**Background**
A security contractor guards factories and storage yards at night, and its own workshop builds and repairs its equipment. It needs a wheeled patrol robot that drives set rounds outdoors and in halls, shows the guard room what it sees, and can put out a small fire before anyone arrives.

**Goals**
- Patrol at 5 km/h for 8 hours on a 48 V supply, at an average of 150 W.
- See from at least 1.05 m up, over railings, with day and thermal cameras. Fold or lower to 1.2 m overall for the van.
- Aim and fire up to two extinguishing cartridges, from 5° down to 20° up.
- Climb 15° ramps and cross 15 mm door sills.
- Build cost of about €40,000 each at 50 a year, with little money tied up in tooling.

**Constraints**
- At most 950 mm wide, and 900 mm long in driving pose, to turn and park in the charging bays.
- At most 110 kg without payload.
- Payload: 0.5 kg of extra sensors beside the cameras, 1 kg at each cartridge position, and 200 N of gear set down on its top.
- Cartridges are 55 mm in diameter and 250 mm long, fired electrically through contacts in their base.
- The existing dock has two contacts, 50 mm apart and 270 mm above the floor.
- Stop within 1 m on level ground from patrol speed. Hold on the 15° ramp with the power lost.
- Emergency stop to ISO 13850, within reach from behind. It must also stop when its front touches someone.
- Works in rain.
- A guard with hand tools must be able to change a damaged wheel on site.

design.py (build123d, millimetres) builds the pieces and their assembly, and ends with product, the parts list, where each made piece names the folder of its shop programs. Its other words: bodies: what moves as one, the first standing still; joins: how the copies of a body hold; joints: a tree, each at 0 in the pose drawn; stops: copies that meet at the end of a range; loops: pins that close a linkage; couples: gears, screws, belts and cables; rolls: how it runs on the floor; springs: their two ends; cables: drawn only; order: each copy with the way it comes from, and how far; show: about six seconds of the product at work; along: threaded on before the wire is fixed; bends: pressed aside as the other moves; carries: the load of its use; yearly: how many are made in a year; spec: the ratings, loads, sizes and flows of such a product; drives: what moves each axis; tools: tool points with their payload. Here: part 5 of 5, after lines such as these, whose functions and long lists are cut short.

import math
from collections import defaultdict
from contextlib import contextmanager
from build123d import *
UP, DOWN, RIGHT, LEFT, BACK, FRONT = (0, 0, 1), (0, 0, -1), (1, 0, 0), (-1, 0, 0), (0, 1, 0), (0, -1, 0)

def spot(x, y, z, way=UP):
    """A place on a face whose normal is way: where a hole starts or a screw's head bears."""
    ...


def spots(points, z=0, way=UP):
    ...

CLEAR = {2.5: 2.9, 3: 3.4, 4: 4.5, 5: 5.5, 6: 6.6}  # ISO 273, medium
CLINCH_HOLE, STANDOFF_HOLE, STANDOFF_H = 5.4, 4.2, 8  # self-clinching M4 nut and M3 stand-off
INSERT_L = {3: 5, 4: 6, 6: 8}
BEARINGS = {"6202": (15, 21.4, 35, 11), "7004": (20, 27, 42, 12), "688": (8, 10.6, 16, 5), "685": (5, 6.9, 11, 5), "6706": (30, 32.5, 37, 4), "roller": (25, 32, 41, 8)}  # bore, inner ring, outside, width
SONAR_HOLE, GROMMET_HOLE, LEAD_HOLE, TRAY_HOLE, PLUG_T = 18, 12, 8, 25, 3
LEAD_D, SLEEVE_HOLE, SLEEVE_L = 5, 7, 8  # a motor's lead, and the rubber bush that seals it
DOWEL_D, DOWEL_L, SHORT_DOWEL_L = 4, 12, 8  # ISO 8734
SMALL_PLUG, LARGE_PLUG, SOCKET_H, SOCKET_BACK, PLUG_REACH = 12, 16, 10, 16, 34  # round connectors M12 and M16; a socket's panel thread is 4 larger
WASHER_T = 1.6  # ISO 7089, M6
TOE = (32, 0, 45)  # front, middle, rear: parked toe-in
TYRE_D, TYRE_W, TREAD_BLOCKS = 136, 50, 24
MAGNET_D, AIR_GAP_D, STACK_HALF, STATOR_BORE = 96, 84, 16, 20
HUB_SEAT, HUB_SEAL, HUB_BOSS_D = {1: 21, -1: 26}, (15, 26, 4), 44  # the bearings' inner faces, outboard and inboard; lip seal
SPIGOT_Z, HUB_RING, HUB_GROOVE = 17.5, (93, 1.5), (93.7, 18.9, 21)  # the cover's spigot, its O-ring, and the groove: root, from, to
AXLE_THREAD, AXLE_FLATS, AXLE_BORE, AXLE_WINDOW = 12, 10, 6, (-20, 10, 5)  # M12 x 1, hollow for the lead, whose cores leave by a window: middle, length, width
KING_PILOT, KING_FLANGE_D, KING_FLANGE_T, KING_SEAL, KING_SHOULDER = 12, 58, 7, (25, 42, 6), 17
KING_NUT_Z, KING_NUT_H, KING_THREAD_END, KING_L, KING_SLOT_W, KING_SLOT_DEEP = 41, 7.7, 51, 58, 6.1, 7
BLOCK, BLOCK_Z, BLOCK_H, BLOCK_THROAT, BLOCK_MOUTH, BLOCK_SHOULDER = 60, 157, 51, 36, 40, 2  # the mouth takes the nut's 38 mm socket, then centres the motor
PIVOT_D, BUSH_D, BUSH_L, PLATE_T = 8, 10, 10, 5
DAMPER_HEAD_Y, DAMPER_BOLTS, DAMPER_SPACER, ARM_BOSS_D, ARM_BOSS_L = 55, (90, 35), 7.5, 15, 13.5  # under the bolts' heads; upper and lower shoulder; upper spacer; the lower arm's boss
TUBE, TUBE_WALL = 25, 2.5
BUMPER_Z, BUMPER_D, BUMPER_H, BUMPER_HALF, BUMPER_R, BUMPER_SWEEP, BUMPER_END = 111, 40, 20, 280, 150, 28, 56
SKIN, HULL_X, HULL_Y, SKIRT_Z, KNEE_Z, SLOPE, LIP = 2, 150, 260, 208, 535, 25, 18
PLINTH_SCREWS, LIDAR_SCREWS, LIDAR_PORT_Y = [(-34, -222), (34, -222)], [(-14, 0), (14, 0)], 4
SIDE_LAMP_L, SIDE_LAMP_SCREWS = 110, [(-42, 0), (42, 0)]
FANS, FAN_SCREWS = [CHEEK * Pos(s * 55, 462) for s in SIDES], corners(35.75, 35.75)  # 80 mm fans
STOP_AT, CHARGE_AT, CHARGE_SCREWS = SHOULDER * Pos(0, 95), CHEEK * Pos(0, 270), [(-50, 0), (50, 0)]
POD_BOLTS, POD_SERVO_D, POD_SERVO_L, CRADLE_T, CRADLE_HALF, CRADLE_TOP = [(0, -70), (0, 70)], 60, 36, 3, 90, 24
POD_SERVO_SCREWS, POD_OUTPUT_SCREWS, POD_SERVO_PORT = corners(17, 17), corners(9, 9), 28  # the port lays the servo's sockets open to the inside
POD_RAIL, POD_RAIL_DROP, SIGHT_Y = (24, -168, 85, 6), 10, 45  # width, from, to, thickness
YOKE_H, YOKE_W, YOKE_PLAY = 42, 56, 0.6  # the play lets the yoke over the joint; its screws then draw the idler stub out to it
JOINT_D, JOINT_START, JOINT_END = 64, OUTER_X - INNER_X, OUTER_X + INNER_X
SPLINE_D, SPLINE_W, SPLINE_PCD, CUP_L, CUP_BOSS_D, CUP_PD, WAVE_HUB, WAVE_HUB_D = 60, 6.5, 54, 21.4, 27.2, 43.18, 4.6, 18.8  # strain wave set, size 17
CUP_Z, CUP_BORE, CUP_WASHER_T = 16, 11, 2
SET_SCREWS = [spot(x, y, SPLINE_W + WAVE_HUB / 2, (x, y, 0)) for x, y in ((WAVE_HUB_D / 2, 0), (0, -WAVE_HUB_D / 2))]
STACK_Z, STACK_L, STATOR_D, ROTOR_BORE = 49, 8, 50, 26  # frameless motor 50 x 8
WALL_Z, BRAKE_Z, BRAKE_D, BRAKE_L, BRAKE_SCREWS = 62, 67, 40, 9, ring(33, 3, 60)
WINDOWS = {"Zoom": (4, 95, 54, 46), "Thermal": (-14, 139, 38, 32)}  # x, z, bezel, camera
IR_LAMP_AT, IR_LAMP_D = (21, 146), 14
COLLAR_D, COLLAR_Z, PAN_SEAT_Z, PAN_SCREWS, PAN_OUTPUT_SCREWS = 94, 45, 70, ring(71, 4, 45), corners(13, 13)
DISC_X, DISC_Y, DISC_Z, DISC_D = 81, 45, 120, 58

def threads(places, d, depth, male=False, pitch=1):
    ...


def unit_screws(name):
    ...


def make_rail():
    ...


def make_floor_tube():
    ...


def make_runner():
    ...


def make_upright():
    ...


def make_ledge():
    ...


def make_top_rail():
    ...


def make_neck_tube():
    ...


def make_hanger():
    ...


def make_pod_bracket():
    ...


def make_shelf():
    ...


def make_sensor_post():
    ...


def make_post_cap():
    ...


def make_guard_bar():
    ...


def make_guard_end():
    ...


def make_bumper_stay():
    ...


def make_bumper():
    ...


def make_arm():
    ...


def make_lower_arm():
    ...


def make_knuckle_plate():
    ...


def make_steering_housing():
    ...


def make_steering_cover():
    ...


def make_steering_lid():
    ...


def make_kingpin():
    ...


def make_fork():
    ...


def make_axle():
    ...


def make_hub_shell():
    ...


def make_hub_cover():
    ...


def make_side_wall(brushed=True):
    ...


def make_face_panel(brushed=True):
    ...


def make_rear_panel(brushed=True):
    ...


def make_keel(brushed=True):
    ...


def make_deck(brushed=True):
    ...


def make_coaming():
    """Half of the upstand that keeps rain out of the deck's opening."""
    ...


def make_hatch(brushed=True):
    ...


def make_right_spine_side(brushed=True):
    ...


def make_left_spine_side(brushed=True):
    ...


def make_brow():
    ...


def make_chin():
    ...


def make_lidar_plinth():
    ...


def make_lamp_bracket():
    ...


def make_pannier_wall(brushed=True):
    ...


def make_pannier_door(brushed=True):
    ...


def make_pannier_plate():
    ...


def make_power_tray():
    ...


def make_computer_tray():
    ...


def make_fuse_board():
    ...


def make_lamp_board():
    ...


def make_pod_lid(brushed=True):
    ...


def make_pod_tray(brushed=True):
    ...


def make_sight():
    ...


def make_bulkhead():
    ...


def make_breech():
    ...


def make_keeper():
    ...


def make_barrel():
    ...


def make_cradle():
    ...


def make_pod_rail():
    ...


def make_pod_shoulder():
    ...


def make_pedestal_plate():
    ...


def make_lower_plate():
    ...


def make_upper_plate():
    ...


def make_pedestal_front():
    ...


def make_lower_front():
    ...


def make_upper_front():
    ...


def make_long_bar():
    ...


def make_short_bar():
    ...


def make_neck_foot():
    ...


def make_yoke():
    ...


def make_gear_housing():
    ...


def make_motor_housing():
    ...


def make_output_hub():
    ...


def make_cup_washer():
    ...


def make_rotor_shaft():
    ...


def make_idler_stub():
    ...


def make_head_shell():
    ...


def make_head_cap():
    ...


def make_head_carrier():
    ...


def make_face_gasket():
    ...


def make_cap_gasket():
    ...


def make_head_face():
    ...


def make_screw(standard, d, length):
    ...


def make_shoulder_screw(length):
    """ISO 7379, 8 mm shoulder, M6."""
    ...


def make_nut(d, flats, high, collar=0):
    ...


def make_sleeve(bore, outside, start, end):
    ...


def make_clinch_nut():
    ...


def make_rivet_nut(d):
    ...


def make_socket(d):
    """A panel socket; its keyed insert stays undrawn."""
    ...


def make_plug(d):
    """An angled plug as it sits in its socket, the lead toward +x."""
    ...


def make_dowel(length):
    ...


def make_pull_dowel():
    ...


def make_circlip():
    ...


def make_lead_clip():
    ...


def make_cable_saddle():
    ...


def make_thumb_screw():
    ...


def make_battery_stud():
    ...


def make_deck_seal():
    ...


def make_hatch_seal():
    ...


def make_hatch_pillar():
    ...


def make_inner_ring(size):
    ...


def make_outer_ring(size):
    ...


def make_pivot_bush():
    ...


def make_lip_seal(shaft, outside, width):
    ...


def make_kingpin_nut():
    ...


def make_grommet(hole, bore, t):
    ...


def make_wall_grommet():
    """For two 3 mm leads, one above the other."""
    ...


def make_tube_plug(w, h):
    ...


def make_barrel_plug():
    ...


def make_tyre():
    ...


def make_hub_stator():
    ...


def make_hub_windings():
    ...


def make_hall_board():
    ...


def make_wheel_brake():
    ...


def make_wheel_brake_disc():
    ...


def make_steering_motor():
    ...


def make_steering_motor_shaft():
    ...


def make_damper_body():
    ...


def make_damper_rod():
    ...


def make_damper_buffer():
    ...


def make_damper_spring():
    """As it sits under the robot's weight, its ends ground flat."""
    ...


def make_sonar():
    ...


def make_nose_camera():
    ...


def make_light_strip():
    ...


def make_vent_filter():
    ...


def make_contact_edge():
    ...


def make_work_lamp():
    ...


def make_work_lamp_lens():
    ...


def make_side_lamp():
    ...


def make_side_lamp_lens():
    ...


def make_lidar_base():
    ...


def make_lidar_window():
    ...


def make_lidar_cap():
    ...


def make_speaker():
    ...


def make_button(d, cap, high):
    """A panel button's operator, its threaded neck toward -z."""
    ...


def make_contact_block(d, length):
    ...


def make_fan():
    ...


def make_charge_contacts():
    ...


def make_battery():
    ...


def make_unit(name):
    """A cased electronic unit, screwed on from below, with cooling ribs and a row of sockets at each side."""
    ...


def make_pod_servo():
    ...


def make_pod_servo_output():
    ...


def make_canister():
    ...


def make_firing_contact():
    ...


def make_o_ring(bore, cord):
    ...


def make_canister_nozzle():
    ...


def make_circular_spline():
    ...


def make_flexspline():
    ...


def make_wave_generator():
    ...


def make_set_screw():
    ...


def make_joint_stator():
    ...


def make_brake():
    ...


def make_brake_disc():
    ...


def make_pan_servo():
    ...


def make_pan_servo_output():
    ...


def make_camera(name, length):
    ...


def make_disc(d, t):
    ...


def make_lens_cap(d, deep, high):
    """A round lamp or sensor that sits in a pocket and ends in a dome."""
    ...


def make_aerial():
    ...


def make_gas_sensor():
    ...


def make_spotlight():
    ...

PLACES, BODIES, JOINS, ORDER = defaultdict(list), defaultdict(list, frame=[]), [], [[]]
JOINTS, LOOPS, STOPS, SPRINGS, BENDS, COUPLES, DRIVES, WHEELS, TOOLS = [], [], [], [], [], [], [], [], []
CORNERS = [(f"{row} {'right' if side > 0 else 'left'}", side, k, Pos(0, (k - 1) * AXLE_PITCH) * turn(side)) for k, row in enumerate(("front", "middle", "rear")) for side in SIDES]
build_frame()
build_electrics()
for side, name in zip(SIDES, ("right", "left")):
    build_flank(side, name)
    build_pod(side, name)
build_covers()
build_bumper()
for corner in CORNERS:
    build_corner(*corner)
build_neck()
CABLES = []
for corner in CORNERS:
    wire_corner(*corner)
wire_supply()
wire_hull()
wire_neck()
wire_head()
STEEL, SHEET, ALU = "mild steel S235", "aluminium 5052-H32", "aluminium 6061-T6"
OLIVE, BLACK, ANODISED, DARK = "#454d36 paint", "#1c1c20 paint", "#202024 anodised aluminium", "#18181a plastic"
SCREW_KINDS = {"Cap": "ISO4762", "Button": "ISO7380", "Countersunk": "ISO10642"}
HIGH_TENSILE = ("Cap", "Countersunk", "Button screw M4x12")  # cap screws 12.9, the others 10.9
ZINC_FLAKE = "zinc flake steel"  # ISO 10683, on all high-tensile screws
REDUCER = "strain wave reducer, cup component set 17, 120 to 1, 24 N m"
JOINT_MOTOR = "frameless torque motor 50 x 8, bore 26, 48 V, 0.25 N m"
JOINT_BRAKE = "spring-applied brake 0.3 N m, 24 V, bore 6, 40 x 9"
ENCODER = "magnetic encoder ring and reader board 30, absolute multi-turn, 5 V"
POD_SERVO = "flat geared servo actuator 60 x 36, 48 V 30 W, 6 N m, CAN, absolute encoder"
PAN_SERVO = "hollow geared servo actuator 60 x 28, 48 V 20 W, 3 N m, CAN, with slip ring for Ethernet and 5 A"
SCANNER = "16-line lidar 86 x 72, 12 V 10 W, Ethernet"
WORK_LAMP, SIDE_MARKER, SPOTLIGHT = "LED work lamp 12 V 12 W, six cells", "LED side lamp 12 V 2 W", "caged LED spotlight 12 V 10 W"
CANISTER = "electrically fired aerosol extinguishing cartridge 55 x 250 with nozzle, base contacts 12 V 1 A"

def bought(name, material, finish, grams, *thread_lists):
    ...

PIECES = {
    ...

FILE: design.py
    "Side lamp": bought(SIDE_MARKER, "ABS", DARK, 40, threads(spots(SIDE_LAMP_SCREWS, 0, DOWN), 3, 8)),
    "Side lamp lens": bought(SIDE_MARKER, "PC", "#b8b8bc plastic", 10),
    "Lidar base": bought(SCANNER, ALU, "#55565a paint", 250, threads(spots(LIDAR_SCREWS, 0, DOWN), 4, 7.5)),
    "Lidar window": bought(SCANNER, "PC", "#12305e plastic", 480),
    "Lidar cap": bought(SCANNER, ALU, "#3c3d42 paint", 110),
    "Speaker": bought("weatherproof speaker 64 x 26, 4 ohm 5 W", "ABS", DARK, 35),
    "Stop ring": bought("self-adhesive yellow ring 60 x 28.4 x 1, for an emergency stop button", "PC", "#f2c500 plastic", 3),
    "Stop button": bought("emergency stop mushroom button 22 mm, twist release", "PA6", "#c0281e plastic", 25, threads([spot(0, 0, 0)], 22, 18, True)),
    "Stop button contacts": bought("contact block with fixing nut 22 mm, 2 NC, 6 A", "PA6", DARK, 30, threads([spot(0, 0, 0, DOWN)], 22, 18)),
    "Power button": bought("latching panel push button 16 mm", "PA6", "#7a1c1c plastic", 10, threads([spot(0, 0, 0)], 16, 18, True)),
    "Power button contacts": bought("contact block with fixing nut 16 mm, 1 NO, 3 A", "PA6", DARK, 10, threads([spot(0, 0, 0, DOWN)], 16, 18)),
    "Fan": bought("fan 80 x 25, 12 V 2 W, with filter", "PBT-GF30", DARK, 85, threads(spots(FAN_SCREWS, 0, DOWN), 4, 10)),
    "Charge contacts": bought("docking charge contact block, two poles, 60 V 15 A", "PA6-GF30", "copper", 160, threads(spots(CHARGE_SCREWS, 0, DOWN), 4, 10)),
    "Battery": bought("lithium iron phosphate battery 48 V 25 Ah with BMS protection, thermistor, 40 A main fuse, 10 A auxiliary fuse, slide-in foot and handle", "steel", "#2a4a8a paint", 13000),
    "Wheel driver": bought("two-channel brushless motor driver 48 V, 2 x 15 A, CAN, potted, with stop input, 24 V brake outputs and two outlets fused at 4 A", ALU, "aluminium", 420, threads(spots(unit_screws("Wheel driver"), 0, DOWN), 3, 8)),
    "Computer": bought("fanless computer 12 V 35 W with Ethernet switch", ALU, "aluminium", 1300, threads(spots(unit_screws("Computer"), 0, DOWN), 3, 8)),
    "Motion controller": bought("motion controller with inertial sensor, sonar and stop inputs and switched 2 A outputs, 12 V 3 W, three CAN ports", ALU, ANODISED, 190, threads(spots(unit_screws("Motion controller"), 0, DOWN), 3, 8)),
    "Router": bought("radio router with satellite receiver and patch aerial, powered Ethernet ports, serial port and four outputs, 12 V 6 W", ALU, ANODISED, 220, threads(spots(unit_screws("Router"), 0, DOWN), 3, 8)),
    "Converter": bought("DC-DC converter 48 V to 12 V, 20 A, with fused outputs", ALU, "aluminium", 480, threads(spots(unit_screws("Converter"), 0, DOWN), 3, 8)),
    "Contactor": bought("DC contactor 60 V 80 A, 12 V coil", ALU, DARK, 350, threads(spots(unit_screws("Contactor"), 0, DOWN), 3, 8)),
    "Safety relay": bought("two-channel safety relay 12 V for stop button and safety edge, with instant and off-delayed contacts", ALU, "#d8b820 plastic", 200, threads(spots(unit_screws("Safety relay"), 0, DOWN), 3, 8)),
    "Precharge unit": bought("precharge unit 60 V, relay and 47 ohm resistor, 12 V control", ALU, "aluminium", 110, threads(spots(unit_screws("Precharge unit"), 0, DOWN), 3, 8)),
    "Brake chopper": bought("brake chopper 58 V with resistor and fuse, 150 W, 1500 W peak", ALU, "aluminium", 520, threads(spots(unit_screws("Brake chopper"), 0, DOWN), 3, 8)),
    "Neck driver": bought("two-axis servo driver 48 V, 2 x 10 A, CAN, with 24 V brake outputs, potted, sealed plugs, IP67", ALU, ANODISED, 55, threads(spots(unit_screws("Neck driver"), 0, DOWN), 3, 8)),
    "Pod servo": bought(POD_SERVO, ALU, ANODISED, 290, threads(spots(POD_SERVO_SCREWS, 0, DOWN), 4, 8)),
    "Pod servo output": bought(POD_SERVO, "steel", "steel", 60, threads(spots(POD_OUTPUT_SCREWS, POD_SERVO_L), 3, 8)),
    "Canister": bought(CANISTER, ALU, "#a89020 paint", 520),
    "Canister nozzle": bought(CANISTER, "PP", "#e070a8 plastic", 15),
    "Firing contact": bought("two-pole spring contact 12 mm, 12 V 2 A", "PA66", DARK, 4),
    "Circular spline": bought(REDUCER, "cast iron", "grey steel", 75),
    "Flexspline": bought(REDUCER, "alloy steel", "bright steel", 30),
    "Wave generator": bought(REDUCER, "bearing steel", "bright steel", 45, threads(SET_SCREWS, 3, 5.4)),
    "Joint stator": bought(JOINT_MOTOR, "laminated silicon steel and copper", "copper", 72),
    "Joint rotor": bought(JOINT_MOTOR, "steel ring with neodymium magnets", "nickel", 26),
    "Brake": bought(JOINT_BRAKE, STEEL, "zinc steel", 65),
    "Brake disc": bought(JOINT_BRAKE, "steel", "grey steel", 8),
    "Encoder ring": bought(ENCODER, "steel", "grey steel", 4),
    "Encoder board": bought(ENCODER, "FR4", "green", 2),
    "Pan servo": bought(PAN_SERVO, ALU, ANODISED, 210),
    "Pan servo output": bought(PAN_SERVO, ALU, "aluminium", 50, threads(spots(PAN_OUTPUT_SCREWS, YOKE_H, DOWN), 3, 8)),
    "Zoom camera": bought("zoom camera module 2 MP, 2.7 to 8 mm, Ethernet, two audio inputs, 12 V 4 W", ALU, DARK, 150),
    "Thermal camera": bought("thermal camera core 384 x 288, Ethernet, 12 V 1.5 W", ALU, DARK, 65),
    "Zoom window": bought("coated glass window 48 x 2", "glass", "#3a4048 plastic", 9),
    "Thermal window": bought("germanium window 32 x 2", "glass", "#454a50 plastic", 9),
    "Infrared lamp": bought("infrared LED lamp 14 mm, 12 V 1 W", "PC", "#505860 plastic", 4),
    "Microphone": bought("weatherproof microphone 20 mm", "ABS", DARK, 8),
    "Beacon": bought("red LED beacon 50 mm, 12 V 1 W", "PC", "#8a2a1c plastic", 18),
    "Aerial": bought("rod aerial 145 mm, stud mount", "ABS", "#e4e4e4 plastic", 18, threads([spot(0, 0, 0)], 6, 7, True)),
    "Gas sensor": bought("gas and smoke sensor 20 mm, stud mount, 12 V 0.5 W", "ABS", DARK, 12, threads([spot(0, 0, 0)], 6, 7, True)),
    "Spotlight": bought(SPOTLIGHT, "aluminium A380", BLACK, 170, threads([spot(0, 0, 0)], 6, 7, True)),
    "Spotlight lens": bought(SPOTLIGHT, "glass", "chrome", 12),
    **{name: {"bought": f"{SCREW_KINDS[name.split()[0]]} {name.split()[-1]}", "finish": ZINC_FLAKE if name.startswith(HIGH_TENSILE) else "stainless steel"} for name in PLACES if " screw M" in name},
}
PIECES["Kingpin"]["threads"] = threads([spot(0, 0, KING_THREAD_END)], 20, KING_THREAD_END - KING_NUT_Z, True)


def copies(name, shape):
    return [place * shape for place in PLACES[name]]


if __name__ == "__main__":
    assembly = Compound(children=[
        *copies("Rail", make_rail()),  # Rail
        *copies("Floor tube", make_floor_tube()),  # Floor tube
        *copies("Runner", make_runner()),  # Runner
        *copies("Upright", make_upright()),  # Upright
        *copies("Ledge", make_ledge()),  # Ledge
        *copies("Top rail", make_top_rail()),  # Top rail
        *copies("Neck tube", make_neck_tube()),  # Neck tube
        *copies("Pod bracket", make_pod_bracket()),  # Pod bracket
        *copies("Sensor post", make_sensor_post()),  # Sensor post
        *copies("Post cap", make_post_cap()),  # Post cap
        *copies("Guard bar", make_guard_bar()),  # Guard bar
        *copies("Guard end", make_guard_end()),  # Guard end
        *copies("Bumper stay", make_bumper_stay()),  # Bumper stay
        *copies("Bumper", make_bumper()),  # Bumper
        *copies("Fork", make_fork()),  # Fork
        *copies("Hanger", make_hanger()),  # Hanger
        *copies("Shelf", make_shelf()),  # Shelf
        *copies("Arm", make_arm()),  # Arm
        *copies("Lower arm", make_lower_arm()),  # Lower arm
        *copies("Knuckle plate", make_knuckle_plate()),  # Knuckle plate
        *copies("Steering housing", make_steering_housing()),  # Steering housing
        *copies("Hub shell", make_hub_shell()),  # Hub shell
        *copies("Hub cover", make_hub_cover()),  # Hub cover
        *copies("Barrel", make_barrel()),  # Barrel
        *copies("Breech", make_breech()),  # Breech
        *copies("Pod rail", make_pod_rail()),  # Pod rail
        *copies("Pedestal plate", make_pedestal_plate()),  # Pedestal plate
        *copies("Lower plate", make_lower_plate()),  # Lower plate
        *copies("Upper plate", make_upper_plate()),  # Upper plate
        *copies("Long bar", make_long_bar()),  # Long bar
        *copies("Short bar", make_short_bar()),  # Short bar
        *copies("Neck foot", make_neck_foot()),  # Neck foot
        *copies("Gear housing", make_gear_housing()),  # Gear housing
        *copies("Motor housing", make_motor_housing()),  # Motor housing
        *copies("Idler stub", make_idler_stub()),  # Idler stub
        *copies("Steering cover", make_steering_cover()),  # Steering cover
        *copies("Steering lid", make_steering_lid()),  # Steering lid
        *copies("Lamp bracket", make_lamp_bracket()),  # Lamp bracket
        *copies("Cradle", make_cradle()),  # Cradle
        *copies("Pedestal front", make_pedestal_front()),  # Pedestal front
        *copies("Lower front", make_lower_front()),  # Lower front
        *copies("Upper front", make_upper_front()),  # Upper front
        *copies("Yoke", make_yoke()),  # Yoke
        *copies("Head carrier", make_head_carrier()),  # Head carrier
        *copies("Side wall", make_side_wall()),  # Side wall

        *copies("Face panel", make_face_panel()),  # Face panel
        *copies("Rear panel", make_rear_panel()),  # Rear panel
        *copies("Keel", make_keel()),  # Keel
        *copies("Deck", make_deck()),  # Deck
        *copies("Coaming", make_coaming()),  # Coaming
        *copies("Hatch", make_hatch()),  # Hatch
        *copies("Right spine side", make_right_spine_side()),  # Right spine side
        *copies("Left spine side", make_left_spine_side()),  # Left spine side
        *copies("Brow", make_brow()),  # Brow
        *copies("Chin", make_chin()),  # Chin
        *copies("Pannier wall", make_pannier_wall()),  # Pannier wall
        *copies("Pannier door", make_pannier_door()),  # Pannier door
        *copies("Pannier plate", make_pannier_plate()),  # Pannier plate
        *copies("Pod lid", make_pod_lid()),  # Pod lid
        *copies("Pod tray", make_pod_tray()),  # Pod tray
        *copies("Sight", make_sight()),  # Sight
        *copies("Bulkhead", make_bulkhead()),  # Bulkhead
        *copies("Kingpin", make_kingpin()),  # Kingpin
        *copies("Axle", make_axle()),  # Axle
        *copies("Output hub", make_output_hub()),  # Output hub
        *copies("Rotor shaft", make_rotor_shaft()),  # Rotor shaft
        *copies("Cup washer", make_cup_washer()),  # Cup washer
        *copies("Keeper", make_keeper()),  # Keeper
        *copies("Power tray", make_power_tray()),  # Power tray
        *copies("Computer tray", make_computer_tray()),  # Computer tray
        *copies("Lidar plinth", make_lidar_plinth()),  # Lidar plinth
        *copies("Pod shoulder", make_pod_shoulder()),  # Pod shoulder
        *copies("Head shell", make_head_shell()),  # Head shell
        *copies("Head cap", make_head_cap()),  # Head cap
        *copies("Head face", make_head_face()),  # Head face
        *copies("Face gasket", make_face_gasket()),  # Face gasket
        *copies("Cap gasket", make_cap_gasket()),  # Cap gasket
        *copies("Fuse board", make_fuse_board()),  # Fuse board
        *copies("Lamp board", make_lamp_board()),  # Lamp board
        *copies("Pivot screw", make_shoulder_screw(BLOCK + 2 * PLATE_T)),  # Pivot screw
        *copies("Upper damper bolt", make_shoulder_screw(DAMPER_BOLTS[0])),  # Upper damper bolt
        *copies("Lower damper bolt", make_shoulder_screw(DAMPER_BOLTS[1])),  # Lower damper bolt
        *copies("Pivot washer", make_sleeve(6.4, 12, 0, WASHER_T)),  # Pivot washer
        *copies("Dowel", make_dowel(DOWEL_L)),  # Dowel
        *copies("Short dowel", make_dowel(SHORT_DOWEL_L)),  # Short dowel
        *copies("Pull dowel", make_pull_dowel()),  # Pull dowel
        *copies("Kingpin circlip", make_circlip()),  # Kingpin circlip
        *copies("Battery stud", make_battery_stud()),  # Battery stud
        *copies("Thumb screw", make_thumb_screw()),  # Thumb screw
        *copies("Rivet nut M4", make_rivet_nut(4)),  # Rivet nut M4
        *copies("Rivet nut M5", make_rivet_nut(5)),  # Rivet nut M5
        *copies("Pivot nut", make_nut(6, 10, 5.2, 1.8)),  # Pivot nut
        *copies("Axle nut", make_nut(AXLE_THREAD, 18, 10.8, 3.6)),  # Axle nut
        *copies("Kingpin nut", make_kingpin_nut()),  # Kingpin nut
        *copies("Set screw", make_set_screw()),  # Set screw
        *copies("Clinch nut", make_clinch_nut()),  # Clinch nut
        *copies("Board stand-off", make_sleeve(3, STANDOFF_HOLE, 0, STANDOFF_H)),  # Board stand-off
        *copies("Insert M3", make_sleeve(3, 4, -INSERT_L[3], 0)),  # Insert M3
        *copies("Insert M4", make_sleeve(4, 5, -INSERT_L[4], 0)),  # Insert M4
        *copies("Insert M6", make_sleeve(6, 7, -INSERT_L[6], 0)),  # Insert M6
        *copies("Hatch pillar", make_hatch_pillar()),  # Hatch pillar
        *copies("Upper damper spacer", make_sleeve(PIVOT_D + 0.2, 12, 0, DAMPER_SPACER)),  # Upper damper spacer
        *copies("Rail spacer", make_sleeve(4.3, 10, 0, POD_RAIL_DROP)),  # Rail spacer
        *copies("Hub ring", make_sleeve(25.1, 30, JOINT_START + BEARINGS["roller"][3], CUP_Z)),  # Hub ring
        *copies("Pivot bush", make_pivot_bush()),  # Pivot bush
        *copies("Kingpin seal", make_lip_seal(*KING_SEAL)),  # Kingpin seal
        *copies("Hub seal", make_lip_seal(*HUB_SEAL)),  # Hub seal
        *copies("Bearing 6202 outer ring", make_outer_ring("6202")),  # Bearing 6202 outer ring
        *copies("Bearing 6202 inner ring", make_inner_ring("6202")),  # Bearing 6202 inner ring
        *copies("Bearing 688 outer ring", make_outer_ring("688")),  # Bearing 688 outer ring
        *copies("Bearing 688 inner ring", make_inner_ring("688")),  # Bearing 688 inner ring
        *copies("Bearing 685 outer ring", make_outer_ring("685")),  # Bearing 685 outer ring
        *copies("Bearing 685 inner ring", make_inner_ring("685")),  # Bearing 685 inner ring
        *copies("Bearing 7004 outer ring", make_outer_ring("7004")),  # Bearing 7004 outer ring
        *copies("Bearing 7004 inner ring", make_inner_ring("7004")),  # Bearing 7004 inner ring
        *copies("Bearing 6706 outer ring", make_outer_ring("6706")),  # Bearing 6706 outer ring
        *copies("Bearing 6706 inner ring", make_inner_ring("6706")),  # Bearing 6706 inner ring
        *copies("Roller bearing outer ring", make_outer_ring("roller")),  # Roller bearing outer ring
        *copies("Roller bearing inner ring", make_inner_ring("roller")),  # Roller bearing inner ring
        *copies("Wall grommet", make_wall_grommet()),  # Wall grommet
        *copies("Blind grommet", make_grommet(GROMMET_HOLE, 0, SKIN)),  # Blind grommet
        *copies("Lamp port plug", make_grommet(LEAD_HOLE, 0, SKIN)),  # Lamp port plug
        *copies("Lamp hole plug", make_grommet(CLEAR[3], 0, SKIN)),  # Lamp hole plug
        *copies("Lead grommet", make_grommet(LEAD_HOLE, 3, SKIN)),  # Lead grommet
        *copies("Tray grommet", make_grommet(TRAY_HOLE, 19, SKIN)),  # Tray grommet
        *copies("Lead sleeve", make_sleeve(LEAD_D, SLEEVE_HOLE + 0.4, -SLEEVE_L, 0)),  # Lead sleeve
        *copies("Lead clip", make_lead_clip()),  # Lead clip
        *copies("Cable saddle", make_cable_saddle()),  # Cable saddle
        *copies("Cover ring", make_o_ring(*HUB_RING)),  # Cover ring
        *copies("Housing ring", make_o_ring(SPLINE_D, 1)),  # Housing ring
        *copies("Hatch seal", make_hatch_seal()),  # Hatch seal
        *copies("Deck seal", make_deck_seal()),  # Deck seal
        *copies("Socket M12", make_socket(SMALL_PLUG)),  # Socket M12
        *copies("Socket M16", make_socket(LARGE_PLUG)),  # Socket M16
        *copies("Plug M12", make_plug(SMALL_PLUG)),  # Plug M12
        *copies("Plug M16", make_plug(LARGE_PLUG)),  # Plug M16
        *copies("Socket nut M16", make_nut(SMALL_PLUG + 4, SMALL_PLUG + 8, 3)),  # Socket nut M16
        *copies("Socket nut M20", make_nut(LARGE_PLUG + 4, LARGE_PLUG + 8, 3)),  # Socket nut M20
        *copies("Rail plug", make_tube_plug(TUBE, TUBE)),  # Rail plug
        *copies("Bumper plug", make_tube_plug(BUMPER_D, BUMPER_H)),  # Bumper plug
        *copies("Barrel plug", make_barrel_plug()),  # Barrel plug
        *copies("Tyre", make_tyre()),  # Tyre
        *copies("Hub stator", make_hub_stator()),  # Hub stator
        *copies("Hub windings", make_hub_windings()),  # Hub windings
        *copies("Hall board", make_hall_board()),  # Hall board
        *copies("Magnet ring", make_sleeve(AIR_GAP_D, MAGNET_D - 0.05, -STACK_HALF, STACK_HALF)),  # Magnet ring
        *copies("Wheel brake", make_wheel_brake()),  # Wheel brake
        *copies("Wheel brake disc", make_wheel_brake_disc()),  # Wheel brake disc
        *copies("Steering motor", make_steering_motor()),  # Steering motor
        *copies("Steering motor shaft", make_steering_motor_shaft()),  # Steering motor shaft
        *copies("Damper body", make_damper_body()),  # Damper body
        *copies("Damper rod", make_damper_rod()),  # Damper rod
        *copies("Damper spring", make_damper_spring()),  # Damper spring
        *copies("Damper buffer", make_damper_buffer()),  # Damper buffer
        *copies("Contact edge", make_contact_edge()),  # Contact edge
        *copies("Vent filter", make_vent_filter()),  # Vent filter
        *copies("Sonar", make_sonar()),  # Sonar
        *copies("Nose camera", make_nose_camera()),  # Nose camera
        *copies("Light strip", make_light_strip()),  # Light strip
        *copies("Work lamp", make_work_lamp()),  # Work lamp
        *copies("Work lamp lens", make_work_lamp_lens()),  # Work lamp lens
        *copies("Side lamp", make_side_lamp()),  # Side lamp
        *copies("Side lamp lens", make_side_lamp_lens()),  # Side lamp lens
        *copies("Lidar base", make_lidar_base()),  # Lidar base
        *copies("Lidar window", make_lidar_window()),  # Lidar window
        *copies("Lidar cap", make_lidar_cap()),  # Lidar cap
        *copies("Speaker", make_speaker()),  # Speaker
        *copies("Stop ring", make_sleeve(28.4, 60, 0, 1)),  # Stop ring
        *copies("Stop button", make_button(22, 40, 28)),  # Stop button
        *copies("Stop button contacts", make_contact_block(22, 42)),  # Stop button contacts
        *copies("Power button", make_button(16, 20, 8)),  # Power button
        *copies("Power button contacts", make_contact_block(16, 28)),  # Power button contacts
        *copies("Fan", make_fan()),  # Fan
        *copies("Charge contacts", make_charge_contacts()),  # Charge contacts
        *copies("Battery", make_battery()),  # Battery
        *copies("Wheel driver", make_unit("Wheel driver")),  # Wheel driver
        *copies("Computer", make_unit("Computer")),  # Computer
        *copies("Motion controller", make_unit("Motion controller")),  # Motion controller
        *copies("Router", make_unit("Router")),  # Router
        *copies("Converter", make_unit("Converter")),  # Converter
        *copies("Contactor", make_unit("Contactor")),  # Contactor
        *copies("Safety relay", make_unit("Safety relay")),  # Safety relay
        *copies("Precharge unit", make_unit("Precharge unit")),  # Precharge unit
        *copies("Brake chopper", make_unit("Brake chopper")),  # Brake chopper
        *copies("Neck driver", make_unit("Neck driver")),  # Neck driver
        *copies("Pod servo", make_pod_servo()),  # Pod servo
        *copies("Pod servo output", make_pod_servo_output()),  # Pod servo output
        *copies("Canister", make_canister()),  # Canister
        *copies("Canister nozzle", make_canister_nozzle()),  # Canister nozzle
        *copies("Firing contact", make_firing_contact()),  # Firing contact
        *copies("Circular spline", make_circular_spline()),  # Circular spline
        *copies("Flexspline", make_flexspline()),  # Flexspline
        *copies("Wave generator", make_wave_generator()),  # Wave generator
        *copies("Joint stator", make_joint_stator()),  # Joint stator
        *copies("Joint rotor", make_sleeve(ROTOR_BORE, 33.8, STACK_Z, STACK_Z + STACK_L)),  # Joint rotor
        *copies("Brake", make_brake()),  # Brake
        *copies("Brake disc", make_brake_disc()),  # Brake disc
        *copies("Encoder ring", make_sleeve(14.05, 26, STACK_Z + STACK_L + 1, STACK_Z + STACK_L + 2.5)),  # Encoder ring
        *copies("Encoder board", make_sleeve(17, 30, WALL_Z - 1.6, WALL_Z)),  # Encoder board
        *copies("Pan servo", make_pan_servo()),  # Pan servo
        *copies("Pan servo output", make_pan_servo_output()),  # Pan servo output
        *copies("Zoom camera", make_camera("Zoom", 62)),  # Zoom camera
        *copies("Thermal camera", make_camera("Thermal", 45)),  # Thermal camera
        *copies("Zoom window", make_disc(WINDOWS["Zoom"][2] - 6, 2)),  # Zoom window
        *copies("Thermal window", make_disc(WINDOWS["Thermal"][2] - 6, 2)),  # Thermal window
        *copies("Infrared lamp", make_lens_cap(IR_LAMP_D - 0.2, 12, 2)),  # Infrared lamp
        *copies("Microphone", make_lens_cap(19.9, 10, 3)),  # Microphone
        *copies("Beacon", make_lens_cap(DISC_D - 8.1, 3, 8)),  # Beacon
        *copies("Aerial", make_aerial()),  # Aerial
        *copies("Gas sensor", make_gas_sensor()),  # Gas sensor
        *copies("Spotlight", make_spotlight()),  # Spotlight
        *copies("Spotlight lens", make_lens_cap(32, 3, 5)),  # Spotlight lens
        *copies("Button screw M3x6", make_screw("ISO7380", 3, 6)),  # Button screw M3x6
        *copies("Button screw M3x8", make_screw("ISO7380", 3, 8)),  # Button screw M3x8
        *copies("Button screw M3x10", make_screw("ISO7380", 3, 10)),  # Button screw M3x10
        *copies("Button screw M4x8", make_screw("ISO7380", 4, 8)),  # Button screw M4x8
        *copies("Button screw M4x10", make_screw("ISO7380", 4, 10)),  # Button screw M4x10
        *copies("Button screw M4x12", make_screw("ISO7380", 4, 12)),  # Button screw M4x12
        *copies("Button screw M4x14", make_screw("ISO7380", 4, 14)),  # Button screw M4x14
        *copies("Button screw M4x18", make_screw("ISO7380", 4, 18)),  # Button screw M4x18
        *copies("Button screw M4x25", make_screw("ISO7380", 4, 25)),  # Button screw M4x25
        *copies("Button screw M5x12", make_screw("ISO7380", 5, 12)),  # Button screw M5x12
        *copies("Button screw M5x14", make_screw("ISO7380", 5, 14)),  # Button screw M5x14
        *copies("Button screw M5x16", make_screw("ISO7380", 5, 16)),  # Button screw M5x16
        *copies("Button screw M5x30", make_screw("ISO7380", 5, 30)),  # Button screw M5x30
        *copies("Cap screw M2.5x10", make_screw("ISO4762", 2.5, 10)),  # Cap screw M2.5x10
        *copies("Cap screw M2.5x30", make_screw("ISO4762", 2.5, 30)),  # Cap screw M2.5x30
        *copies("Cap screw M3x10", make_screw("ISO4762", 3, 10)),  # Cap screw M3x10
        *copies("Cap screw M3x12", make_screw("ISO4762", 3, 12)),  # Cap screw M3x12
        *copies("Cap screw M4x14", make_screw("ISO4762", 4, 14)),  # Cap screw M4x14
        *copies("Countersunk screw M3x10", make_screw("ISO10642", 3, 10)),  # Countersunk screw M3x10
    ])

STRAIGHT = {f"{tag} steering": side * TOE[row] for tag, side, row, _ in CORNERS if TOE[row]}
RUN = 500
CORNER_WHEELS = {wheel: math.degrees(2 * RUN / TYRE_D) for wheel, _ in WHEELS[:2] + WHEELS[4:]}
product = {
    "name": "Six-wheel security patrol robot",
    "yearly": 50,
    "pieces": PIECES,
    "bodies": BODIES,
    "joins": JOINS,
    "joints": JOINTS,
    "loops": LOOPS,
    "stops": STOPS,
    "springs": SPRINGS,
    "bends": BENDS,
    "couples": COUPLES,
    "drives": DRIVES,
    "tools": TOOLS,
    "cables": CABLES,
    "order": ORDER[0],
    "rolls": {"along": FRONT, "wheels": WHEELS[2:4]},
    "carries": [{"on": ["Hatch-1"], "newtons": 200}],
    "show": [{"move": STRAIGHT, "seconds": 1},
             {"move": {"roll": RUN, **CORNER_WHEELS, "neck base": -25, "neck middle": 35, "head tilt": -10}, "seconds": 1.5},
             {"light": True, "move": {"head pan": 100, "right pod": 15, "left pod": 15}, "seconds": 1.2},
             {"move": {"head pan": -100, "head tilt": 15, "right pod": -10, "left pod": -10}, "seconds": 1.5},
             {"move": {"head pan": 0, "neck base": 15, "neck middle": -50, "head tilt": 35}, "seconds": 1.3}],
    "spec": {"grams": 99000, "volts": 48, "watts": 150, "run_hours": 8},
}
